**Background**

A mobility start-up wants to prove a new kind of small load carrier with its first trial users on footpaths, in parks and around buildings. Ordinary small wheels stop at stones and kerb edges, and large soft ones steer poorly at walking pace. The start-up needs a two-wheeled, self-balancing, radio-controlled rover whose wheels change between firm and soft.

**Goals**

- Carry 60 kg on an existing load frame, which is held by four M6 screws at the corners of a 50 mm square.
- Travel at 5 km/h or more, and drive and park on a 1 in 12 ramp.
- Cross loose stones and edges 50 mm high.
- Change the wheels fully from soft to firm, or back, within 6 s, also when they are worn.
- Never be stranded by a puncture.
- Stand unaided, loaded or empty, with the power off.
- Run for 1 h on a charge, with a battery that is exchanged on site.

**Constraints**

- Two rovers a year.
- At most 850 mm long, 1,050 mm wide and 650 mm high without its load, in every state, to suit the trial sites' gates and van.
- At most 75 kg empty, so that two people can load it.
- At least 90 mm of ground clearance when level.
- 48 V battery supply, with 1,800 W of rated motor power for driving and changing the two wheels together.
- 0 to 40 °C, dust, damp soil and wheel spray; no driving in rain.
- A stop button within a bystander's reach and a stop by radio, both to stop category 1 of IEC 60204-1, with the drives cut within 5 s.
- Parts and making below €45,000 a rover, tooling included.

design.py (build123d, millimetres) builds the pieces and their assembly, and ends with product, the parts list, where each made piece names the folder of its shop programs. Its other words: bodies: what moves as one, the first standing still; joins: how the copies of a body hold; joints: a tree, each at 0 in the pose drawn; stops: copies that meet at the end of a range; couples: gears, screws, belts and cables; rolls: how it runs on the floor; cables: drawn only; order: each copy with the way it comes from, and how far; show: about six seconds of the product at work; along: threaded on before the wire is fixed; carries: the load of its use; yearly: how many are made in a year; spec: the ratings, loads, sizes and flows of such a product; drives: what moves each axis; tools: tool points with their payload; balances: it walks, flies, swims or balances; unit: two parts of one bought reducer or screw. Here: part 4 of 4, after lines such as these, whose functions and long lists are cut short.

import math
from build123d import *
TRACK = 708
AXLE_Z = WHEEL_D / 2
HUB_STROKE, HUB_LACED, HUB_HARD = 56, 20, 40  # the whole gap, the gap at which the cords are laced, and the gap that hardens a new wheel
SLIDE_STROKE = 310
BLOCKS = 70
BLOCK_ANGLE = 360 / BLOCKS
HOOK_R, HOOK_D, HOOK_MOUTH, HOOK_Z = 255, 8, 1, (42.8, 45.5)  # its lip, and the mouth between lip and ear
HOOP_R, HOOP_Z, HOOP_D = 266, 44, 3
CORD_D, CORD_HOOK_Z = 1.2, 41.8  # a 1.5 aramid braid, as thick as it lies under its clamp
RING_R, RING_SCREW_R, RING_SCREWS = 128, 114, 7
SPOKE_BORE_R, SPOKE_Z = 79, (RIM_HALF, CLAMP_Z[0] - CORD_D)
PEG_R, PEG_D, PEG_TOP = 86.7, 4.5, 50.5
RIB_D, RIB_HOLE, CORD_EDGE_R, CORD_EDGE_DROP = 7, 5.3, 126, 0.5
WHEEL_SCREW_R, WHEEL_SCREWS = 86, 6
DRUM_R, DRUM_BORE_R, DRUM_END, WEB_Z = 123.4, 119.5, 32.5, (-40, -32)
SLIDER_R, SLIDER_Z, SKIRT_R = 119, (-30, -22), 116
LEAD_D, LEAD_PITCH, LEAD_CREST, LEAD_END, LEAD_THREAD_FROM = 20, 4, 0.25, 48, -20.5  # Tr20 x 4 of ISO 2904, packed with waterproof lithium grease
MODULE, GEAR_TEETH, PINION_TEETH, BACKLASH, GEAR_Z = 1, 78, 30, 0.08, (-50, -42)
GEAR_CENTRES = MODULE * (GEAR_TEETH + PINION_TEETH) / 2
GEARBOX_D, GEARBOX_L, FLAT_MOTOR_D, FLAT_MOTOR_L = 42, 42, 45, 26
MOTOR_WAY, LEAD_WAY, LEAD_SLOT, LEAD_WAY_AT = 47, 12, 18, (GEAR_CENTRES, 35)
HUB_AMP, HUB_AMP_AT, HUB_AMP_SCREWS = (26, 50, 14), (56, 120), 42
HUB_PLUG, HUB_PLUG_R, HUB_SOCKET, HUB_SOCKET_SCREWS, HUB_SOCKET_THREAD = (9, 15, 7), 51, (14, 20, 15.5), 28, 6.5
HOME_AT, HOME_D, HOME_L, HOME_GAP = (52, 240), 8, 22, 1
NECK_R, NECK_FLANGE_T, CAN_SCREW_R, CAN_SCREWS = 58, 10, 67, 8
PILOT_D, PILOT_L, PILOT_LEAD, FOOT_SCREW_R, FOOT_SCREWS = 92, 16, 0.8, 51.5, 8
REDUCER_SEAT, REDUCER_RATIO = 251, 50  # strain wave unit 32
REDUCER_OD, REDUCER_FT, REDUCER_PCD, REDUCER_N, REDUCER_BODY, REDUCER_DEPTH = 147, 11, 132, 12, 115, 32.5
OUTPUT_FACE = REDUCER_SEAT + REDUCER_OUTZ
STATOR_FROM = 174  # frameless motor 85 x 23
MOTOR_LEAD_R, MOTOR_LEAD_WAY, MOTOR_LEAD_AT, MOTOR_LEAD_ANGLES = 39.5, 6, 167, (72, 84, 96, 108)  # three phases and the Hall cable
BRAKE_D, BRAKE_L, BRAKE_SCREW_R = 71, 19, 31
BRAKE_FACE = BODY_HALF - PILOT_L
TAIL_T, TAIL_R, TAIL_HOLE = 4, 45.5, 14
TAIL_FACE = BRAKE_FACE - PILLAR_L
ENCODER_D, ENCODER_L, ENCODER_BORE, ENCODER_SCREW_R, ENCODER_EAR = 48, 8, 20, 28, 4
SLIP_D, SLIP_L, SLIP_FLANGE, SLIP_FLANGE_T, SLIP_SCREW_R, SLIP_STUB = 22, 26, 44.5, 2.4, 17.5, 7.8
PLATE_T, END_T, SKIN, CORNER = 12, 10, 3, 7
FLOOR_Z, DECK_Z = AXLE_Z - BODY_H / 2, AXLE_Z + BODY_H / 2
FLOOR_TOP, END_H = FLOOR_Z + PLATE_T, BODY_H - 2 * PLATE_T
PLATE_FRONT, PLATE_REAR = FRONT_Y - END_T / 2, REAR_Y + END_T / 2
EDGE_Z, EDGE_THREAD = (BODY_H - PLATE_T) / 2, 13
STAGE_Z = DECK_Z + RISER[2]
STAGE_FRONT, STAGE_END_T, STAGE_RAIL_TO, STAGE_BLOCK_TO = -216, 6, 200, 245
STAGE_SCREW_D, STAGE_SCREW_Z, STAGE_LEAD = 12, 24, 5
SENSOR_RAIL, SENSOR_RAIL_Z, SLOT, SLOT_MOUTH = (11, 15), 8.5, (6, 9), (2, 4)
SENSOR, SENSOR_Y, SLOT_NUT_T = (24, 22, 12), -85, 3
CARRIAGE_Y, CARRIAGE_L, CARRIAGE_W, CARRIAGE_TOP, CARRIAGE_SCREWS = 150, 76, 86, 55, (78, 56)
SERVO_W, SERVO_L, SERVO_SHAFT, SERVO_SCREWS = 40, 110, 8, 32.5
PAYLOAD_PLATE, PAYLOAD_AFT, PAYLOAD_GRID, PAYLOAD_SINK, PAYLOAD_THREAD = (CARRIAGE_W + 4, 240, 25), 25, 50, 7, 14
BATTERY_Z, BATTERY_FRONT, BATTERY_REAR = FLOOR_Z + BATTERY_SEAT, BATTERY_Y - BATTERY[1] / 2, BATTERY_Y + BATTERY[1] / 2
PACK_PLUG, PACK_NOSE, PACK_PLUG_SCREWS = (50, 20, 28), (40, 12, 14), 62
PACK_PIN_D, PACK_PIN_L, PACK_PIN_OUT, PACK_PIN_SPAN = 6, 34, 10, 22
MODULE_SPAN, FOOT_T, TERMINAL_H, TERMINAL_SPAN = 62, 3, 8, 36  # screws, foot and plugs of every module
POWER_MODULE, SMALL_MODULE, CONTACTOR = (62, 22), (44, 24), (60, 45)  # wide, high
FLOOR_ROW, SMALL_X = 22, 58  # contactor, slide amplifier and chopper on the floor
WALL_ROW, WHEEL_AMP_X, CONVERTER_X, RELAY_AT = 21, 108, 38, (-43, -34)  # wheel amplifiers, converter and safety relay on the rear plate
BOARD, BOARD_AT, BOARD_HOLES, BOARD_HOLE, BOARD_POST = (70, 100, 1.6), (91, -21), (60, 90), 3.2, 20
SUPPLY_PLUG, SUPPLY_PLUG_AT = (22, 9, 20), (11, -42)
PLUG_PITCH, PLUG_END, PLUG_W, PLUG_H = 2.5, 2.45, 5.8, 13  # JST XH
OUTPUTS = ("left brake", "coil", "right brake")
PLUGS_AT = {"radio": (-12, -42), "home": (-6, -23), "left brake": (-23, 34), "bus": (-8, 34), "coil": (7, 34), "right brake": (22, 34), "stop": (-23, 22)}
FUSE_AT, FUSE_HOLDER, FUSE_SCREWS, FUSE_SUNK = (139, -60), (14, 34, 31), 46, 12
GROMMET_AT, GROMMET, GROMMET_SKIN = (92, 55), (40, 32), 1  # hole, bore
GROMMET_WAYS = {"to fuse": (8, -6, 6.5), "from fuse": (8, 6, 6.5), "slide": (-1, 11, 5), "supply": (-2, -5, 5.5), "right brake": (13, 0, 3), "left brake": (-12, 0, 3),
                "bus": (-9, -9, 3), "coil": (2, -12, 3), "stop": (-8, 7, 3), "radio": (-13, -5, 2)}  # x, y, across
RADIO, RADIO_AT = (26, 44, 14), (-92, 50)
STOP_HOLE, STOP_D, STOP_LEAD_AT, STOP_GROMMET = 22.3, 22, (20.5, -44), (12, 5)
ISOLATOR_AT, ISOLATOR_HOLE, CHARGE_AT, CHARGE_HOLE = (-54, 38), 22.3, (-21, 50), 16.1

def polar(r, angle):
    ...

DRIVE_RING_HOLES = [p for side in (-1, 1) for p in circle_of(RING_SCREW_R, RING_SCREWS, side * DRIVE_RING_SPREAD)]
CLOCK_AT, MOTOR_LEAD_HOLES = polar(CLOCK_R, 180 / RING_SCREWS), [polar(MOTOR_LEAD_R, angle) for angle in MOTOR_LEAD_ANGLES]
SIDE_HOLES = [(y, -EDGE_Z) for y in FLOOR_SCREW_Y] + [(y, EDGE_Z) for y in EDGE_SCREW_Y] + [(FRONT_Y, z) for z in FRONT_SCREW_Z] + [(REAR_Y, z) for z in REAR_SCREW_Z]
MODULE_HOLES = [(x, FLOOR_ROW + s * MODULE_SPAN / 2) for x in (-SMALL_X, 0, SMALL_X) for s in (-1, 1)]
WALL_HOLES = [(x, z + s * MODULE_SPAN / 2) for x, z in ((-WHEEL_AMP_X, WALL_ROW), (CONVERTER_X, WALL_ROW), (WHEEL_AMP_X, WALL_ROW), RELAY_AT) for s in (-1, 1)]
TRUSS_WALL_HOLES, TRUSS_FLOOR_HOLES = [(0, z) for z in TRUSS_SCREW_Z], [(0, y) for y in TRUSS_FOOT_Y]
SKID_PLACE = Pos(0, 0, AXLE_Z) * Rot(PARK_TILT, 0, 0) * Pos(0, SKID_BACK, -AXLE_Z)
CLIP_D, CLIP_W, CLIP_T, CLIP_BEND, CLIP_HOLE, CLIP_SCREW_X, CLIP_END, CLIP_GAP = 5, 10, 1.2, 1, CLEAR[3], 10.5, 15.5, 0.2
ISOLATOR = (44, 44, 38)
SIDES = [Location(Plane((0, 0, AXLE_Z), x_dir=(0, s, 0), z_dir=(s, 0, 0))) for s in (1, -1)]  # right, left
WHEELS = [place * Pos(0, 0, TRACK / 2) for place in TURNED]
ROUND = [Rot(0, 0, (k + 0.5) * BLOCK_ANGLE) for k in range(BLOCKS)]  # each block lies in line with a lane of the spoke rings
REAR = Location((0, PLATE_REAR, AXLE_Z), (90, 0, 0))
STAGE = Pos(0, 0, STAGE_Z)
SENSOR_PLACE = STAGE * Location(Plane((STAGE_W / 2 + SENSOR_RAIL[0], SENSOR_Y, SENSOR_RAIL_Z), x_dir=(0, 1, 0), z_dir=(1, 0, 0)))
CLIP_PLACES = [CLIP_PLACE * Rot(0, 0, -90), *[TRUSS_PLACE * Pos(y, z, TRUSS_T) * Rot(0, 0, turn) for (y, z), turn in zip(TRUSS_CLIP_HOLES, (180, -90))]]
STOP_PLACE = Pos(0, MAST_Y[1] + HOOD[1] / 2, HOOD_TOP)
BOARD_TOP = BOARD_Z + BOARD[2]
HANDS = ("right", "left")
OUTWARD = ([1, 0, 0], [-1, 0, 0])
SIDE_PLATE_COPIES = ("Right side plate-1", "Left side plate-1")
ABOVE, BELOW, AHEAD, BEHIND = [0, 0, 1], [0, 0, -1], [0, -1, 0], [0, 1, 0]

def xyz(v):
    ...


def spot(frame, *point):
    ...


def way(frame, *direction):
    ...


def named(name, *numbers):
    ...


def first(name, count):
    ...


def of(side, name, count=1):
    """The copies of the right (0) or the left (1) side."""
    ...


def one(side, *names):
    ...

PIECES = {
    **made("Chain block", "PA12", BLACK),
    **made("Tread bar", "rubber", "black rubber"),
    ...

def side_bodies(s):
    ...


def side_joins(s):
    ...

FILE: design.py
def side_joints(s):
    hand, axle = HANDS[s], {"at": spot(WHEELS[s], 0, 0, 0), "axis": OUTWARD[s]}
    return [
        {"name": f"{hand} wheel", "type": "hinge", "on": "frame", "moves": f"{hand} wheel", "at": spot(SIDES[s], 0, 0, OUTPUT_FACE), "axis": OUTWARD[0]},
        {"name": f"{hand} rotor", "type": "hinge", "on": "frame", "moves": f"{hand} rotor", "at": spot(SIDES[s], 0, 0, STATOR_FROM), "axis": OUTWARD[0]},
        {"name": f"{hand} hub gap", "type": "slide", "on": f"{hand} wheel", "moves": f"{hand} sliding hub", **axle, "range": [0, HUB_STROKE]},
        {"name": f"{hand} rim", "type": "slide", "on": f"{hand} wheel", "moves": f"{hand} rim", **axle, "range": [0, HUB_STROKE / 2]},
        {"name": f"{hand} lead screw", "type": "hinge", "on": f"{hand} wheel", "moves": f"{hand} lead screw", **axle},
        {"name": f"{hand} pinion", "type": "hinge", "on": f"{hand} wheel", "moves": f"{hand} pinion", "at": spot(WHEELS[s], GEAR_CENTRES, 0, WEB_Z[0]), "axis": OUTWARD[s]},
    ]


def side_couples(s):
    hand = HANDS[s]
    return [
        {"follows": f"{hand} rotor", "drive": f"{hand} wheel", "ratio": -REDUCER_RATIO, "between": one(s, "Reducer input", "Reducer output"), "unit": True},
        {"follows": f"{hand} rim", "drive": f"{hand} hub gap", "ratio": 0.5, "cable": True},  # inner and outer cords stretch alike
        {"follows": f"{hand} lead screw", "drive": f"{hand} hub gap", "ratio": -360 / LEAD_PITCH, "between": one(s, "Lead screw", "Lead nut")},
        {"follows": f"{hand} pinion", "drive": f"{hand} lead screw", "ratio": -GEAR_TEETH / PINION_TEETH, "between": one(s, "Motor pinion", "Screw gear")},
    ]


# ---- Order of assembly

def put(what, source=None, travel=30):
    return {"put": what, "from": source, "travel": travel} if source else {"put": what}


def built(name, steps, source, travel):
    return [{"group": name, "steps": steps}, put(["@" + name], source, travel)]


def drive_steps(s):
    hand, out, back = HANDS[s], OUTWARD[s], OUTWARD[1 - s]
    return [
        put(one(s, "Drive housing")),
        put(one(s, "Reducer housing", "Reducer output", "Reducer input"), out, 90),
        put(of(s, "Reducer screw", REDUCER_N), out, 50),
        *built(f"{hand} rotor", [
            put(one(s, "Rotor shaft")),
            put(one(s, "Motor rotor"), back, 90),
            put(one(s, "Tail bearing outer ring", "Tail bearing inner ring"), back, 60)], back, 20),
        put(of(s, "Rotor screw", 6), back, 100),
        *built(f"{hand} stator", [
            put(one(s, "Motor housing")),
            put(one(s, "Motor stator", "Motor windings", "Motor Hall board"), out, 60),
            put(one(s, "Housing O-ring"), out, 10)], back, 110),
        put(of(s, "Housing screw", CAN_SCREWS), back, 100),
        put(one(s, "Output seal"), out, 20),
        *built(f"{hand} flange", [
            put(one(s, "Output flange")),
            put(one(s, "Wear sleeve", "Cable tube"), back, 180),
            put(one(s, "Slip ring hose"), back, 20)], out, 180),
        put(of(s, "Output screw", REDUCER_N), out),
        put(one(s, "Hub socket"), out),
        put(of(s, "Hub socket screw", 2), out),
        put(one(s, "Drive ring"), out),
        put(of(s, "Wheel screw", WHEEL_SCREWS), back, 160),
        put(one(s, "Brake body", "Brake rotor"), back, 45),
        put(of(s, "Brake screw", 3), back),
        put(of(s, "Tail pillar", 3), back),
        *built(f"{hand} tail", [
            put(one(s, "Tail plate")),
            put(one(s, "Encoder case", "Encoder disc"), out),
            put(of(s, "Encoder screw", 2), out),
            put(one(s, "Slip ring case", "Slip ring rotor"), back),
            put(of(s, "Slip ring screw", 3), back)], back, 30),
        put(of(s, "Tail screw", 3), back, 80),
        put(one(s, "Encoder set screw"), ABOVE, 90),
        put([SIDE_PLATE_COPIES[s]], back, 90),
        put(of(s, "Foot screw", FOOT_SCREWS), back, 100),
    ]


def wheel_steps(s):
    hand, out, back = HANDS[s], OUTWARD[s], OUTWARD[1 - s]
    blocks, treads, rings, screws = of(s, "Chain block", BLOCKS), of(s, "Tread bar", BLOCKS), of(s, "Spoke ring", 2), of(s, "Ring screw", 2 * RING_SCREWS)
    radial = lambda angle: way(WHEELS[s], *polar(1, angle), 0)
    return [
        put(one(s, "Hub drum")),
        put(of(s, "Guide rod", 3), out, 90),
        put(of(s, "Rod washer", 3), back),
        put(of(s, "Rod screw", 3), back),
        *built(f"{hand} lead screw", [
            put(one(s, "Lead screw")),
            put(one(s, "Thrust bearing outer ring", "Thrust bearing inner ring"), back, 45),
            put(one(s, "Thrust housing"), out, 90),
            put(one(s, "Gear key"), radial(0))], out, 100),
        put(of(s, "Thrust screw", 4), out, 90),
        put(one(s, "Hub motor", "Hub motor shaft"), out, 110),
        put(of(s, "Hub motor screw", 4), back),
        put(one(s, "Screw gear"), back),
        put(one(s, "Gear washer"), back),
        put(one(s, "Gear screw"), back),
        put(one(s, "Motor pinion"), back),
        {"put": one(s, "Pinion set screw"), "path": [way(WHEELS[s], 0, 15, 0), way(WHEELS[s], 0, 0, -30)]},
        put(one(s, "Hub amplifier"), back),
        put(of(s, "Hub amplifier screw", 2), back),
        put(one(s, "Hub home switch"), back, 40),
        put(one(s, "Switch nut"), back),
        *built(f"{hand} sliding hub", [
            put(one(s, "Sliding hub")),
            put(of(s, "Guide bush", 3), out, 80),
            put(one(s, "Lead nut"), back, 40),
            put(of(s, "Nut screw", 4), out, 60)], out, 85),
        put(of(s, "Stop washer", 3), out),
        put(of(s, "Stop screw", 3), out),
        *built(f"{hand} rim", [
            put(one(s, "Rim sleeve")),
            {"put": one(s, "Wiper ring", "Skirt wiper"), "in_place": "opened"},
            put(one(s, "Honeycomb"), out, 95),
            put(blocks[::2], out, 100),
            *[put([blocks[k]], radial((k + 0.5) * BLOCK_ANGLE), 50) for k in range(1, BLOCKS, 2)],
            put(of(s, "Hinge pin", BLOCKS), out, 90),
            *[put(treads[k:k + 5], radial((k + 2.5) * BLOCK_ANGLE), 15) for k in range(0, BLOCKS, 5)]], out, 120),
        put(rings[:1], back),
        put(rings[1:], out),
        # Here each side is laced at 20 C, with the hub opened to HUB_LACED, the rim midway and the chain strapped round until its noses seat: one cord of 26 m,
        # hook to peg to hook, drawn up with 5 N all round and knotted. The clamp rings then grip it; slacken one to true the wheel. The cords are drawn as cables
        *built(f"{hand} clamp ring", [put(one(s, "Inner clamp ring")), put(one(s, "Wheel dowel"), back)], back, 30),
        put(screws[:RING_SCREWS], back, 40),
        put(one(s, "Outer clamp ring"), out),
        put(screws[RING_SCREWS:], out),
        put(one(s, "Cap seal"), out),
    ]

def frame_screws(s, deck):
    return [copy for copy, (y, z) in zip(of(s, "Frame screw", len(SIDE_HOLES)), SIDE_HOLES) if (z == EDGE_Z) == deck]


BOARD_PLUGS = ["Supply plug-1", *first("Output plug", len(OUTPUTS)), "Home plug-1", "Signal plug-1", "Radio plug-1", "Bus plug-1"]

DECK_STEPS = [
    put(["Deck plate-1"]),
    put(["Harness grommet-1"], ABOVE, 10),
    *built("stage", [
        put(["Stage rail-1", "Stage ball screw-1", "Stage carriage-1", *first("Stage buffer", 2)]),
        put(first("Stage cover screw", 4), ABOVE),
        put(first("Stage riser", 2), BELOW),
        put(first("Stage screw", 4), BELOW),
        put(["Slide motor-1", "Slide motor shaft-1"], BEHIND),
        put(first("Slide motor screw", 4), BEHIND, 80),
        put(["Coupling set screw-1"], ABOVE, 40)], ABOVE, 20),
    put(first("Riser screw", 4), ABOVE, 100),
    put(["Payload plate-1"], ABOVE),
    put(first("Payload screw", 4), ABOVE),
    put(["Slot nut-1"], AHEAD, 150),
    put(["Slot nut-2"], BEHIND, 70),
    put(["Slide home sensor-1", "Cable clip-1"], OUTWARD[0]),
    put(["Sensor screw-1", "Clip screw-1"], OUTWARD[0]),
    put(first("Board standoff", 4), ABOVE),
    put(first("Board screw", 4), BELOW),
    *built("board", [put(["Control board-1"]), put(BOARD_PLUGS, ABOVE)], ABOVE, 20),
    put(named("Board screw", 5, 6, 7, 8), ABOVE),
    put(["Fuse holder-1", "Radio receiver-1"], ABOVE),
    put(first("Fuse holder screw", 2), ABOVE, 50),
    put(["Main fuse-1"], ABOVE),
]

TAIL_STEPS = [
    put(["Tail truss-1"]),
    put(["Buffer stud plate-1", "Buffer rubber-1", "Buffer nut plate-1"], way(SKID_PLACE, *BELOW)),
    put(["Skid-1"], way(SKID_PLACE, *BELOW)),
    put(["Skid washer-1"], way(SKID_PLACE, *BELOW)),
    put(["Skid screw-1"], way(SKID_PLACE, *BELOW)),
    put(named("Cable clip", 2, 3), OUTWARD[0]),
    put(named("Clip screw", 2, 3), OUTWARD[0]),
    *built("stop button", [
        put(["Stop hood-1"]),
        put(["Stop button body-1", "Stop button head-1"], ABOVE),
        put(["Stop button nut-1"], BELOW, 60),
        put(["Stop button contacts-1"], BELOW, 60)], BEHIND, 30),
    put(first("Hood screw", 2), OUTWARD[0]),
]

ORDER = [
    put(["Floor plate-1"]),
    *[put(of(s, "Frame dowel", 2), OUTWARD[s]) for s in (0, 1)],
    put(["Slide amplifier-1", "Braking chopper-1", "Contactor-1"], ABOVE),
    put(["Battery plug-1", *first("Battery contact", 2)], ABOVE),
    put(first("Module screw", len(MODULE_HOLES)) + first("Battery plug screw", 2), ABOVE, 80),
    put(first("Battery post", 2), ABOVE),
    put(first("Post screw", 2), BELOW),
    put(["Front plate-1"], AHEAD),
    *built("rear", [
        put(["Rear plate-1"]),
        put(["Stop lead grommet-1"], AHEAD, 10),
        put([*first("Wheel amplifier", 2), "Converter-1", "Safety relay-1", "Isolator-1", "Charge socket-1"], AHEAD),
        put(first("Module screw", len(MODULE_HOLES + WALL_HOLES))[len(MODULE_HOLES):], AHEAD, 50),
        put(["Isolator nut-1", "Charge socket nut-1"], BEHIND),
        put(["Isolator knob-1"], BEHIND),
        *built("tail", TAIL_STEPS, BEHIND, 40),
        put(first("Truss screw", len(TRUSS_WALL_HOLES)), AHEAD, 70)], ABOVE, 270),
    put(first("Tray screw", len(TRUSS_FLOOR_HOLES)), BELOW),
    *[step for s, hand in enumerate(HANDS) for step in (
        *built(f"{hand} drive", drive_steps(s), OUTWARD[s], 70),
        put(frame_screws(s, False), OUTWARD[s], 40))],
    *built("deck", DECK_STEPS, ABOVE, 100),
    *[put(frame_screws(s, True), OUTWARD[s], 40) for s in (0, 1)],
    put(named("Post screw", 3, 4), ABOVE, 100),
    # The wheel hangs on its spigot and dowel, and is turned to bring each screw to the bottom, where the driver passes under the floor.
    *[step for s, hand in enumerate(HANDS) for step in (
        *built(f"{hand} wheel", wheel_steps(s), OUTWARD[s], 30),
        *[{"put": [screw], "path": [way(WHEELS[s], 0, 0, -30), way(WHEELS[s], 2 * x, 2 * y, 0)]}
          for screw, (x, y) in zip(of(s, "Drive ring screw", 2 * RING_SCREWS), DRIVE_RING_HOLES)],
        put(one(s, "Hub cap"), OUTWARD[s]))],
    put(["Battery-1"], AHEAD, 90),
    *built("clamp", [put(["Battery clamp-1"]), put(["Battery pad-1"], BEHIND)], AHEAD, 30),
    put(first("Clamp screw", 2), AHEAD),
    put(["Front cover-1"], AHEAD, 40),
    put(named("Cover screw", 1, 2), ABOVE),
    put(["Cover screw-3"], BELOW),
]


# ---- Cords and cables

def cable(d, finish, *corners, body="frame", frame=Location(), bends=()):
    """Straight runs from corner to corner, bent at a radius of 3.3 diameters, or the first corners at so many."""
    corners = [Vector(spot(frame, *corner)) for corner in corners]
    legs = [(b - a).normalized() for a, b in zip(corners, corners[1:])]
    points = [(corners[0], legs[0])]
    for corner, before, after, bend in zip(corners[1:], legs, legs[1:], [*bends, *[3.3] * len(legs)]):
        reach = bend * d * math.tan(math.radians(before.get_angle(after)) / 2)
        if (corner - before * reach - points[-1][0]).dot(before) > 0.5:
            points.append((corner - before * reach, before))
        points.append((corner + after * reach, after))
    if (corners[-1] - points[-1][0]).dot(legs[-1]) > 0.5:
        points.append((corners[-1], legs[-1]))
    else:
        points[-1] = (corners[-1], legs[-1])
    return {"d": d, "finish": finish, "through": [[body, xyz(point), xyz(leg)] for point, leg in points]}


def bundle(leads, *corners, bends=(), **more):
    """Leads side by side, each as (diameter, finish, how far it lies off the corners at its start)."""
    corners, cables = [Vector(corner) for corner in corners], []
    legs = [(b - a).normalized() for a, b in zip(corners, corners[1:])]
    for d, finish, shift in leads:
        shifts = [Vector(shift)]
        for before, after in zip(legs, legs[1:] + legs[-1:]):
            shifts.append(shifts[-1] - before * (shifts[-1].dot(before + after) / before.dot(before + after)))
        cables.append(cable(d, finish, *[corner + apart for corner, apart in zip(corners, shifts)], bends=bends, **more))
    return cables


def pair(d, shift, *corners, bends=()):
    """Plus and minus, so far apart at their start."""
    return bundle([(d, PLUS, Vector(shift) / 2), (d, MINUS, Vector(shift) / -2)], *corners, bends=bends)


def spoke_cord(frame, side, hub, rim):
    """One cord laces a whole side: round a peg, out through the lane, round a block's hook and back through the same lane to the next peg."""
    peg, hook = (PEG_D + CORD_D) / 2, (HOOK_D + CORD_D) / 2
    lane = math.pi * RING_SCREW_R / BLOCKS - (RIB_D + CORD_D) / 2
    stations = [(0, hub, PEG_R, -peg, -1, 0), (0, hub, PEG_R - peg, 0, 0, 1), (0, hub, PEG_R, peg, 1, 0), (0.5, hub, CORD_EDGE_R, -lane, 1, 0),
                (0.5, rim, HOOK_R, -hook, 1, 0), (0.5, rim, HOOK_R + hook, 0, 0, 1), (0.5, rim, HOOK_R, hook, -1, 0), (0.5, hub, CORD_EDGE_R, lane, -1, 0)]
    height = {hub: SPOKE_Z[1] + CORD_D / 2, rim: CORD_HOOK_Z}
    through = [[body, spot(turn, x, y, side * height[body]), way(turn, u, v, 0)]
               for k in range(BLOCKS) for step, body, x, y, u, v in stations for turn in [frame * Rot(0, 0, (k + step) * BLOCK_ANGLE)]]
    return {"d": CORD_D, "finish": "#e8cd62 plastic", "through": through + through[:1]}


def hoop_cord(frame, z, rim):
    turns = [frame * turn for turn in ROUND[::5] + ROUND[:1]]
    return {"d": HOOP_D, "finish": "#e6c22a plastic", "through": [[rim, spot(turn, HOOP_R, 0, z), way(turn, 0, 1, 0)] for turn in turns]}


PLUS, MINUS, SHEATH, SLEEVE = "#b3202a plastic", "black rubber", "black rubber", "white plastic"
PHASES = PLUS, MINUS, "#2a4fa8 plastic"
FRONT_BAR, REAR_BAR = (FLOOR_ROW + s * TERMINAL_SPAN / 2 for s in (-1, 1))  # the plugs of the modules on the floor
LOW_BAR, HIGH_BAR = (AXLE_Z + WALL_ROW + s * TERMINAL_SPAN / 2 for s in (-1, 1))  # of those on the rear plate
RELAY_LOW, RELAY_HIGH = (AXLE_Z + RELAY_AT[1] + s * TERMINAL_SPAN / 2 for s in (-1, 1))  # and of the safety relay
SMALL_TOP, CONTACTOR_TOP = (FLOOR_TOP + size[1] + TERMINAL_H for size in (SMALL_MODULE, CONTACTOR))
WALL_FACE, RELAY_FACE = (PLATE_REAR - END_T - size[1] - TERMINAL_H for size in (POWER_MODULE, SMALL_MODULE))
PLUG_TOP = BOARD_TOP + PLUG_H


def hub_cables(s):
    """The first runs taut from the slip ring to the socket in the output flange; the others stay in the wheel."""
    wheel = {"body": f"{HANDS[s]} wheel", "frame": WHEELS[s]}
    amp = lambda r, across, z: spot(Rot(0, 0, HUB_AMP_AT[1]), r, across, z)
    home, port, end, outlet = polar(*HOME_AT), WEB_Z[0] - 10.5, HUB_AMP_SCREWS / 2 - 4, WEB_Z[1] + GEARBOX_L + FLAT_MOTOR_L / 2
    motor_leads = [(2.2, finish, (x, 0, z)) for finish, (x, z) in zip(PHASES, ((-1.4, -1.4), (1.4, -1.4), (1.4, 1.4)))] + [(3, SHEATH, (-1.4, 0, 1.4))]
    return [
        cable(4, SHEATH, (0, 0, TAIL_FACE - TAIL_T + 10 - TRACK / 2), (0, 0, -61), amp(HUB_PLUG_R - HUB_SOCKET[0] / 2, 0, -61), **wheel),
        *bundle(motor_leads, (GEAR_CENTRES, FLAT_MOTOR_D / 2, outlet), (*LEAD_WAY_AT, outlet), (*LEAD_WAY_AT, port), amp(HUB_AMP_AT[0], -40, port), amp(HUB_AMP_AT[0], -end, port), **wheel),
        cable(2, SHEATH, (*home, SLIDER_Z[0] - HOME_GAP - HOME_L), (*home, -60), (-54, -5, -57), amp(HUB_AMP_AT[0], 38, port), amp(HUB_AMP_AT[0], end, port), **wheel),
    ]


def drive_cables(s):
    x, ring_end, encoder = 1 - 2 * s, TAIL_FACE - TAIL_T - SLIP_L, TAIL_FACE + ENCODER_L - 2
    motor_leads = zip((4, 4, 4, 3), (*PHASES, SHEATH), MOTOR_LEAD_HOLES, (134, 129, 124, 119.5))
    return [
        *[cable(d, finish, (x * MOTOR_LEAD_AT, y, AXLE_Z + z), (x * turn, y, AXLE_Z + z), (x * turn, WALL_FACE, AXLE_Z + z)) for d, finish, (y, z), turn in motor_leads],
        cable(4, SHEATH, (x * encoder, 21, AXLE_Z - 11.5), (x * encoder, 44, AXLE_Z - 11.5), (x * 112, 58, LOW_BAR), (x * 112, WALL_FACE, LOW_BAR)),
        cable(4, SHEATH, (x * ring_end, 0, AXLE_Z - 4), (x * 24, FRONT_BAR, AXLE_Z - 4), (x * 24, FRONT_BAR, CONTACTOR_TOP)),
        cable(3, SHEATH, (x * ring_end, 0, AXLE_Z + 4), (x * 74, 0, AXLE_Z + 4), (x * 74, 28, 298), (x * 85, 45, HIGH_BAR), (x * 85, WALL_FACE, HIGH_BAR)),
        *pair(4, (0, 4.4, 0), (x * 15, REAR_BAR, CONTACTOR_TOP), (x * 15, REAR_BAR, LOW_BAR), (x * 100, REAR_BAR, LOW_BAR), (x * 100, WALL_FACE, LOW_BAR)),
        *pair(4, (0, 4.4, 0), (x * 24, REAR_BAR, CONTACTOR_TOP), (x * 24, REAR_BAR, 270), (x * 52, REAR_BAR, 270), (x * 52, REAR_BAR, SMALL_TOP)),
    ]


def plug(name, z=PLUG_TOP):
    return BOARD_AT[0] + PLUGS_AT[name][0], BOARD_AT[1] + PLUGS_AT[name][1], z


def grommet(name, z):
    return GROMMET_AT[0] + GROMMET_WAYS[name][0], GROMMET_AT[1] + GROMMET_WAYS[name][1], z


def below_deck(name, arch, z, *rest):
    """From a plug of the board, over the deck and down through the grommet."""
    return cable(3, SHEATH, plug(name), plug(name, arch), grommet(name, arch), grommet(name, z), *rest)


SUPPLY_AT = BOARD_AT[0] + SUPPLY_PLUG_AT[0], BOARD_AT[1] + SUPPLY_PLUG_AT[1]
PACK_Y, PACK_TOP = BATTERY_REAR + PACK_PLUG[1] / 2, FLOOR_TOP + PACK_PLUG[2]
FUSE_REAR, FUSE_Z = FUSE_AT[1] + FUSE_HOLDER[1] / 2, (DECK_Z + 15, DECK_Z + 25)
SWITCH_BACK, SWITCH_Z = PLATE_REAR - END_T - ISOLATOR[2], AXLE_Z + ISOLATOR_AT[1]
STOP_TERMINAL, STOP_LEAD = spot(STOP_PLACE, 5, -12, -47), spot(REAR, *STOP_LEAD_AT, 0)[::2]
SENSOR_TOP = spot(SENSOR_PLACE, 0, SENSOR[1] - SENSOR_RAIL[1] / 2, SENSOR[2] - 3)
SERVO_LEAD = STAGE_BLOCK_TO + 40, STAGE_Z + STAGE_SCREW_Z
CLIP_EYE, MAST_EYE, BAR_EYE = (spot(place, -CLIP_SCREW_X, 0, CLIP_D / 2 + CLIP_T) for place in CLIP_PLACES)
BRAKE_LEAD = BRAKE_FACE - BRAKE_L + 7, BRAKE_D / 2, AXLE_Z
RADIO_SIDE, RELAY_SIDE = RADIO_AT[0] + RADIO[0] / 2, (RELAY_AT[0] + SMALL_MODULE[0] / 2 - 2, RELAY_FACE + TERMINAL_H / 2)

# Rails
#   48 V: battery, 15 Ah, 60 A, 120 A peak > battery plug > 70 A fuse > isolator > converter, and > contactor > both wheel amplifiers, slide amplifier,
#         braking chopper, and slip rings (7.5 A fuse each, two ways of 5 A a pole) > hub sockets > hub amplifiers. All loads add to 54 A rated and 102 A at peak.
#         10 mm2 to the contactor and 4 mm2 on from it, all in silicone; the charge socket goes to the battery's fused one-way port.
#   24 V: converter, 5 A, buffered for 5 s > control board (2 A fuse) > safety relay, wheel brakes and contactor coil, 1.2 A in all. No motor hangs on it.
#   5 V and 3.3 V: regulators on the board, 0.3 A, for controller, inertial sensor, CAN transceiver and radio.
# Loads
#   Wheel motor, 21 A, 40 A at peak torque: wheel amplifier, 25 A, peak 50; three leads of 4 mm2 and a 3 mm Hall cable, each through its hole in the motor housing.
#   Wheel encoder, 5 V: wheel amplifier; 4 mm cable.   Wheel brake, 24 V 0.4 A: a switch on the board; 3 mm cable from its plug.
#   Hub motor, 3.8 A, peak 6: hub amplifier, 5 A, peak 7; three leads of 0.75 mm2 and a 3 mm Hall cable through both webs.   Hub home switch, 24 V 10 mA: the hub amplifier's sensor supply and input; 2 mm lead.
#   Slide motor with encoder and brake, 3 A, peak 9: slide amplifier; 5 mm cable through clip and grommet. The encoder knows the carriage's place without homing.
#   Slide home sensor, which checks it, and radio: their plugs on the board.
#   CAN: board > slide amplifier > right > left wheel amplifier; from each of these through two ways of the slip ring to the hub amplifier.
#   Contactor coil, 24 V 0.17 A: a switch on the board.
# Stop, category 1 of IEC 60204-1
#   Both contacts of the stop button (5 mm cable down the tail) and the radio's stop contact (2 mm lead) go to the safety relay. Its instant contact tells the controller,
#   which keeps balancing while it slows at 0.8 m/s2 (2.2 s from full speed), runs the carriage aft and sets the tail on its skid. The delayed contact feeds coil and
#   wheel brakes: after 4 s it cuts all drives and sets all brakes, whatever the controller does. A low battery starts the same stop.
CABLES = [
    cable(6.5, PLUS, (PACK_PIN_SPAN / 2, PACK_Y, PACK_TOP), (PACK_PIN_SPAN / 2, PACK_Y, 344), (108, 5, 344), grommet("to fuse", 344), grommet("to fuse", FUSE_Z[1]), (143, 41, FUSE_Z[1]),
          (FUSE_AT[0], FUSE_REAR, FUSE_Z[1])),
    cable(6.5, PLUS, (FUSE_AT[0], FUSE_REAR, FUSE_Z[0]), (FUSE_AT[0], 5, FUSE_Z[0]), (154, 62, FUSE_Z[1]), grommet("from fuse", FUSE_Z[1]), grommet("from fuse", 344), (0, 26, 344),
          (ISOLATOR_AT[0] + 10, 26, SWITCH_Z), (ISOLATOR_AT[0] + 10, SWITCH_BACK, SWITCH_Z)),
    cable(6.5, PLUS, (ISOLATOR_AT[0] - 10, SWITCH_BACK, SWITCH_Z), (ISOLATOR_AT[0] - 10, 8, SWITCH_Z), (-12, FRONT_BAR, 292), (-12, FRONT_BAR, CONTACTOR_TOP)),
    cable(6.5, MINUS, (-PACK_PIN_SPAN / 2, PACK_Y, PACK_TOP), (-PACK_PIN_SPAN / 2, PACK_Y, 279), (12, FRONT_BAR, 279), (12, FRONT_BAR, CONTACTOR_TOP)),
    *pair(2.5, (3, 0, 0), (CHARGE_AT[0], PLATE_REAR - END_T - 7.5, AXLE_Z + CHARGE_AT[1]), (CHARGE_AT[0], 60, AXLE_Z + CHARGE_AT[1]), (-20, PACK_Y, 300), (-20, PACK_Y, PACK_TOP)),
    *pair(2.5, (3, 0, 0), (0, REAR_BAR, CONTACTOR_TOP), (0, REAR_BAR, 296), (16, REAR_BAR, HIGH_BAR), (16, WALL_FACE, HIGH_BAR)),
    *pair(2.5, (2.8, 0, 0), (*SUPPLY_AT, BOARD_TOP + SUPPLY_PLUG[2]), (SUPPLY_AT[0] + 3, -36, 444), grommet("supply", 444), grommet("supply", 331),
          (58, 45, HIGH_BAR), (58, WALL_FACE, HIGH_BAR), bends=(15, 15)),
    below_deck("right brake", 415, 345, (BRAKE_LEAD[0], 50, 345), (BRAKE_LEAD[0], 50, AXLE_Z), BRAKE_LEAD),
    below_deck("left brake", 415, 352, (-BRAKE_LEAD[0], 50, 352), (-BRAKE_LEAD[0], 50, AXLE_Z), (-BRAKE_LEAD[0], *BRAKE_LEAD[1:])),
    below_deck("bus", 415, 342, (60, 20, 305), (60, FRONT_BAR + 4, 290), (60, FRONT_BAR + 4, SMALL_TOP)),
    below_deck("coil", 415, 343, (80, 15, 330), (0, 10, 310), (0, FRONT_BAR, 290), (0, FRONT_BAR, CONTACTOR_TOP)),
    below_deck("stop", 421, 334, (-30, 52, 334), (-30, 52, RELAY_HIGH), (-30, RELAY_FACE, RELAY_HIGH)),
    cable(2, SHEATH, (RADIO_SIDE, 58, 377), (40, 58, 380), grommet("radio", 380), grommet("radio", 352), (-36, 48, 352), (-36, 48, RELAY_HIGH), (-36, RELAY_FACE, RELAY_HIGH)),
    cable(5, SHEATH, STOP_TERMINAL, (*STOP_TERMINAL[:2], 345), (*MAST_EYE[:2], 310), (*MAST_EYE[:2], BAR_EYE[2]), (BAR_EYE[0], 200, BAR_EYE[2]), (STOP_LEAD[0], 135, STOP_LEAD[1]),
          (STOP_LEAD[0], RELAY_SIDE[1], STOP_LEAD[1]), (*RELAY_SIDE, RELAY_LOW)),
    cable(3, SHEATH, (74, FRONT_BAR + 4, SMALL_TOP), (74, FRONT_BAR + 4, 250), (86, 53, 250), (86, 53, LOW_BAR), (86, WALL_FACE, LOW_BAR)),
    cable(3, SHEATH, (130, WALL_FACE, LOW_BAR), (130, 55, LOW_BAR), (130, 55, 212), (-130, 55, 212), (-130, 55, LOW_BAR), (-130, WALL_FACE, LOW_BAR)),
    cable(2, SHEATH, plug("radio"), plug("radio", 411), (48.5, -52, 411), (48.5, -52, 379), (-60, 45, 379), (RADIO_SIDE, 45, 377)),
    cable(5, SHEATH, (SERVO_W / 2, *SERVO_LEAD), (CLIP_EYE[0], *SERVO_LEAD), (CLIP_EYE[0], 200, CLIP_EYE[2]), (CLIP_EYE[0], 120, CLIP_EYE[2]), grommet("slide", 400),
          grommet("slide", 342), (70, 52, 305), (70, 52, 275), (70, REAR_BAR, 252), (70, REAR_BAR, SMALL_TOP)),
    cable(4, SLEEVE, SENSOR_TOP, (*SENSOR_TOP[:2], 436)),
    cable(3, SHEATH, (*SENSOR_TOP[:2], 436), (*SENSOR_TOP[:2], 457), (78, -68, 457), plug("home", 426), plug("home"), bends=(6, 6, 6)),
    *[lead for s in (0, 1) for lead in drive_cables(s) + hub_cables(s)],
]
CORDS = [cord for s, hand in enumerate(HANDS) for side, hub in ((-1, f"{hand} wheel"), (1, f"{hand} sliding hub")) for cord in (
    hoop_cord(WHEELS[s], side * HOOP_Z, f"{hand} rim"), spoke_cord(WHEELS[s], side, hub, f"{hand} rim"))]

PAYLOAD_KG = 60
PAYLOAD_AT = [0, CARRIAGE_Y, STAGE_Z + CARRIAGE_TOP + PAYLOAD_PLATE[2]]
HUBS_OPEN, HUBS_SOFT = ({f"{hand} hub gap": gap for hand in HANDS} for gap in (HUB_HARD, HUB_LACED))

product = {
    "name": "Two-wheeled transformable rover",
    "yearly": 2,
    "pieces": PIECES,
    "bodies": {"frame": ["Floor plate-1"], **side_bodies(0), **side_bodies(1),
               "carriage": ["Stage carriage-1", "Payload plate-1", *first("Payload screw", 4)], "slide screw": ["Stage ball screw-1", "Slide motor shaft-1", "Coupling set screw-1"]},
    "joins": side_joins(0) + side_joins(1)
             + [[socket, "Control board-1", "solder"] for socket in BOARD_PLUGS]
             + [["Battery pad-1", "Battery clamp-1", "glue"], ["Radio receiver-1", "Deck plate-1", "glue"], ["Isolator knob-1", "Isolator-1", "press"]],
    "joints": side_joints(0) + side_joints(1) + [
        {"name": "payload slide", "type": "slide", "on": "frame", "moves": "carriage", "at": spot(STAGE, 0, CARRIAGE_Y, STAGE_SCREW_Z), "axis": BEHIND, "range": [-SLIDE_STROKE, 0]},
        {"name": "slide screw", "type": "hinge", "on": "frame", "moves": "slide screw", "at": spot(STAGE, 0, 0, STAGE_SCREW_Z), "axis": BEHIND}],
    "stops": [stop for s, hand in enumerate(HANDS) for stop in (
        {"joint": f"{hand} rim", "at": 0, "between": one(s, "Rim sleeve", "Hub drum")},
        {"joint": f"{hand} hub gap", "at": 0, "between": [*one(s, "Sliding hub"), of(s, "Guide rod", 3)[0]]},
        {"joint": f"{hand} hub gap", "at": HUB_STROKE, "between": [of(s, "Guide bush", 3)[0], of(s, "Stop washer", 3)[0]]})]
        + [{"joint": "payload slide", "at": end, "between": ["Stage carriage-1", buffer]} for end, buffer in zip((-SLIDE_STROKE, 0), first("Stage buffer", 2))],
    "couples": side_couples(0) + side_couples(1) + [
        {"follows": "slide screw", "drive": "payload slide", "ratio": -360 / STAGE_LEAD, "between": ["Stage ball screw-1", "Stage carriage-1"], "unit": True}],
    "drives": [drive for s, hand in enumerate(HANDS) for drive in (
        {"joint": f"{hand} wheel", "by": one(s, "Motor stator", "Motor rotor"), "rated": 50, "peak": 160, "speed": 360, "brake": True},
        {"joint": f"{hand} hub gap", "by": one(s, "Hub motor", "Hub motor shaft"), "rated": 3000, "peak": 5000, "speed": 10.5})]
        + [{"joint": "payload slide", "by": ["Slide motor-1", "Slide motor shaft-1"], "rated": 300, "peak": 900, "speed": 250, "brake": True}],
    "tools": [{"on": "Payload plate-1", "at": PAYLOAD_AT, "payload_kg": PAYLOAD_KG}],
    "balances": True,
    "rolls": {"along": AHEAD, "wheels": [[f"{hand} wheel", *of(s, "Tread bar", BLOCKS)] for s, hand in enumerate(HANDS)]},
    "cables": CABLES + CORDS,
    "order": ORDER,
    "show": [{"move": {**HUBS_OPEN, "payload slide": -SLIDE_STROKE, "roll": 300}, "seconds": 3.9},
             {"move": {"payload slide": -CARRIAGE_Y, "roll": 900}, "seconds": 1.2},
             {"move": {**HUBS_SOFT, "payload slide": 0, "roll": 1200}, "seconds": 2}],
    "carries": [{"on": ["Payload plate-1"], "newtons": 10 * PAYLOAD_KG}],
    "spec": {"grams": 57000, "volts": 48, "watts": 1800},
}
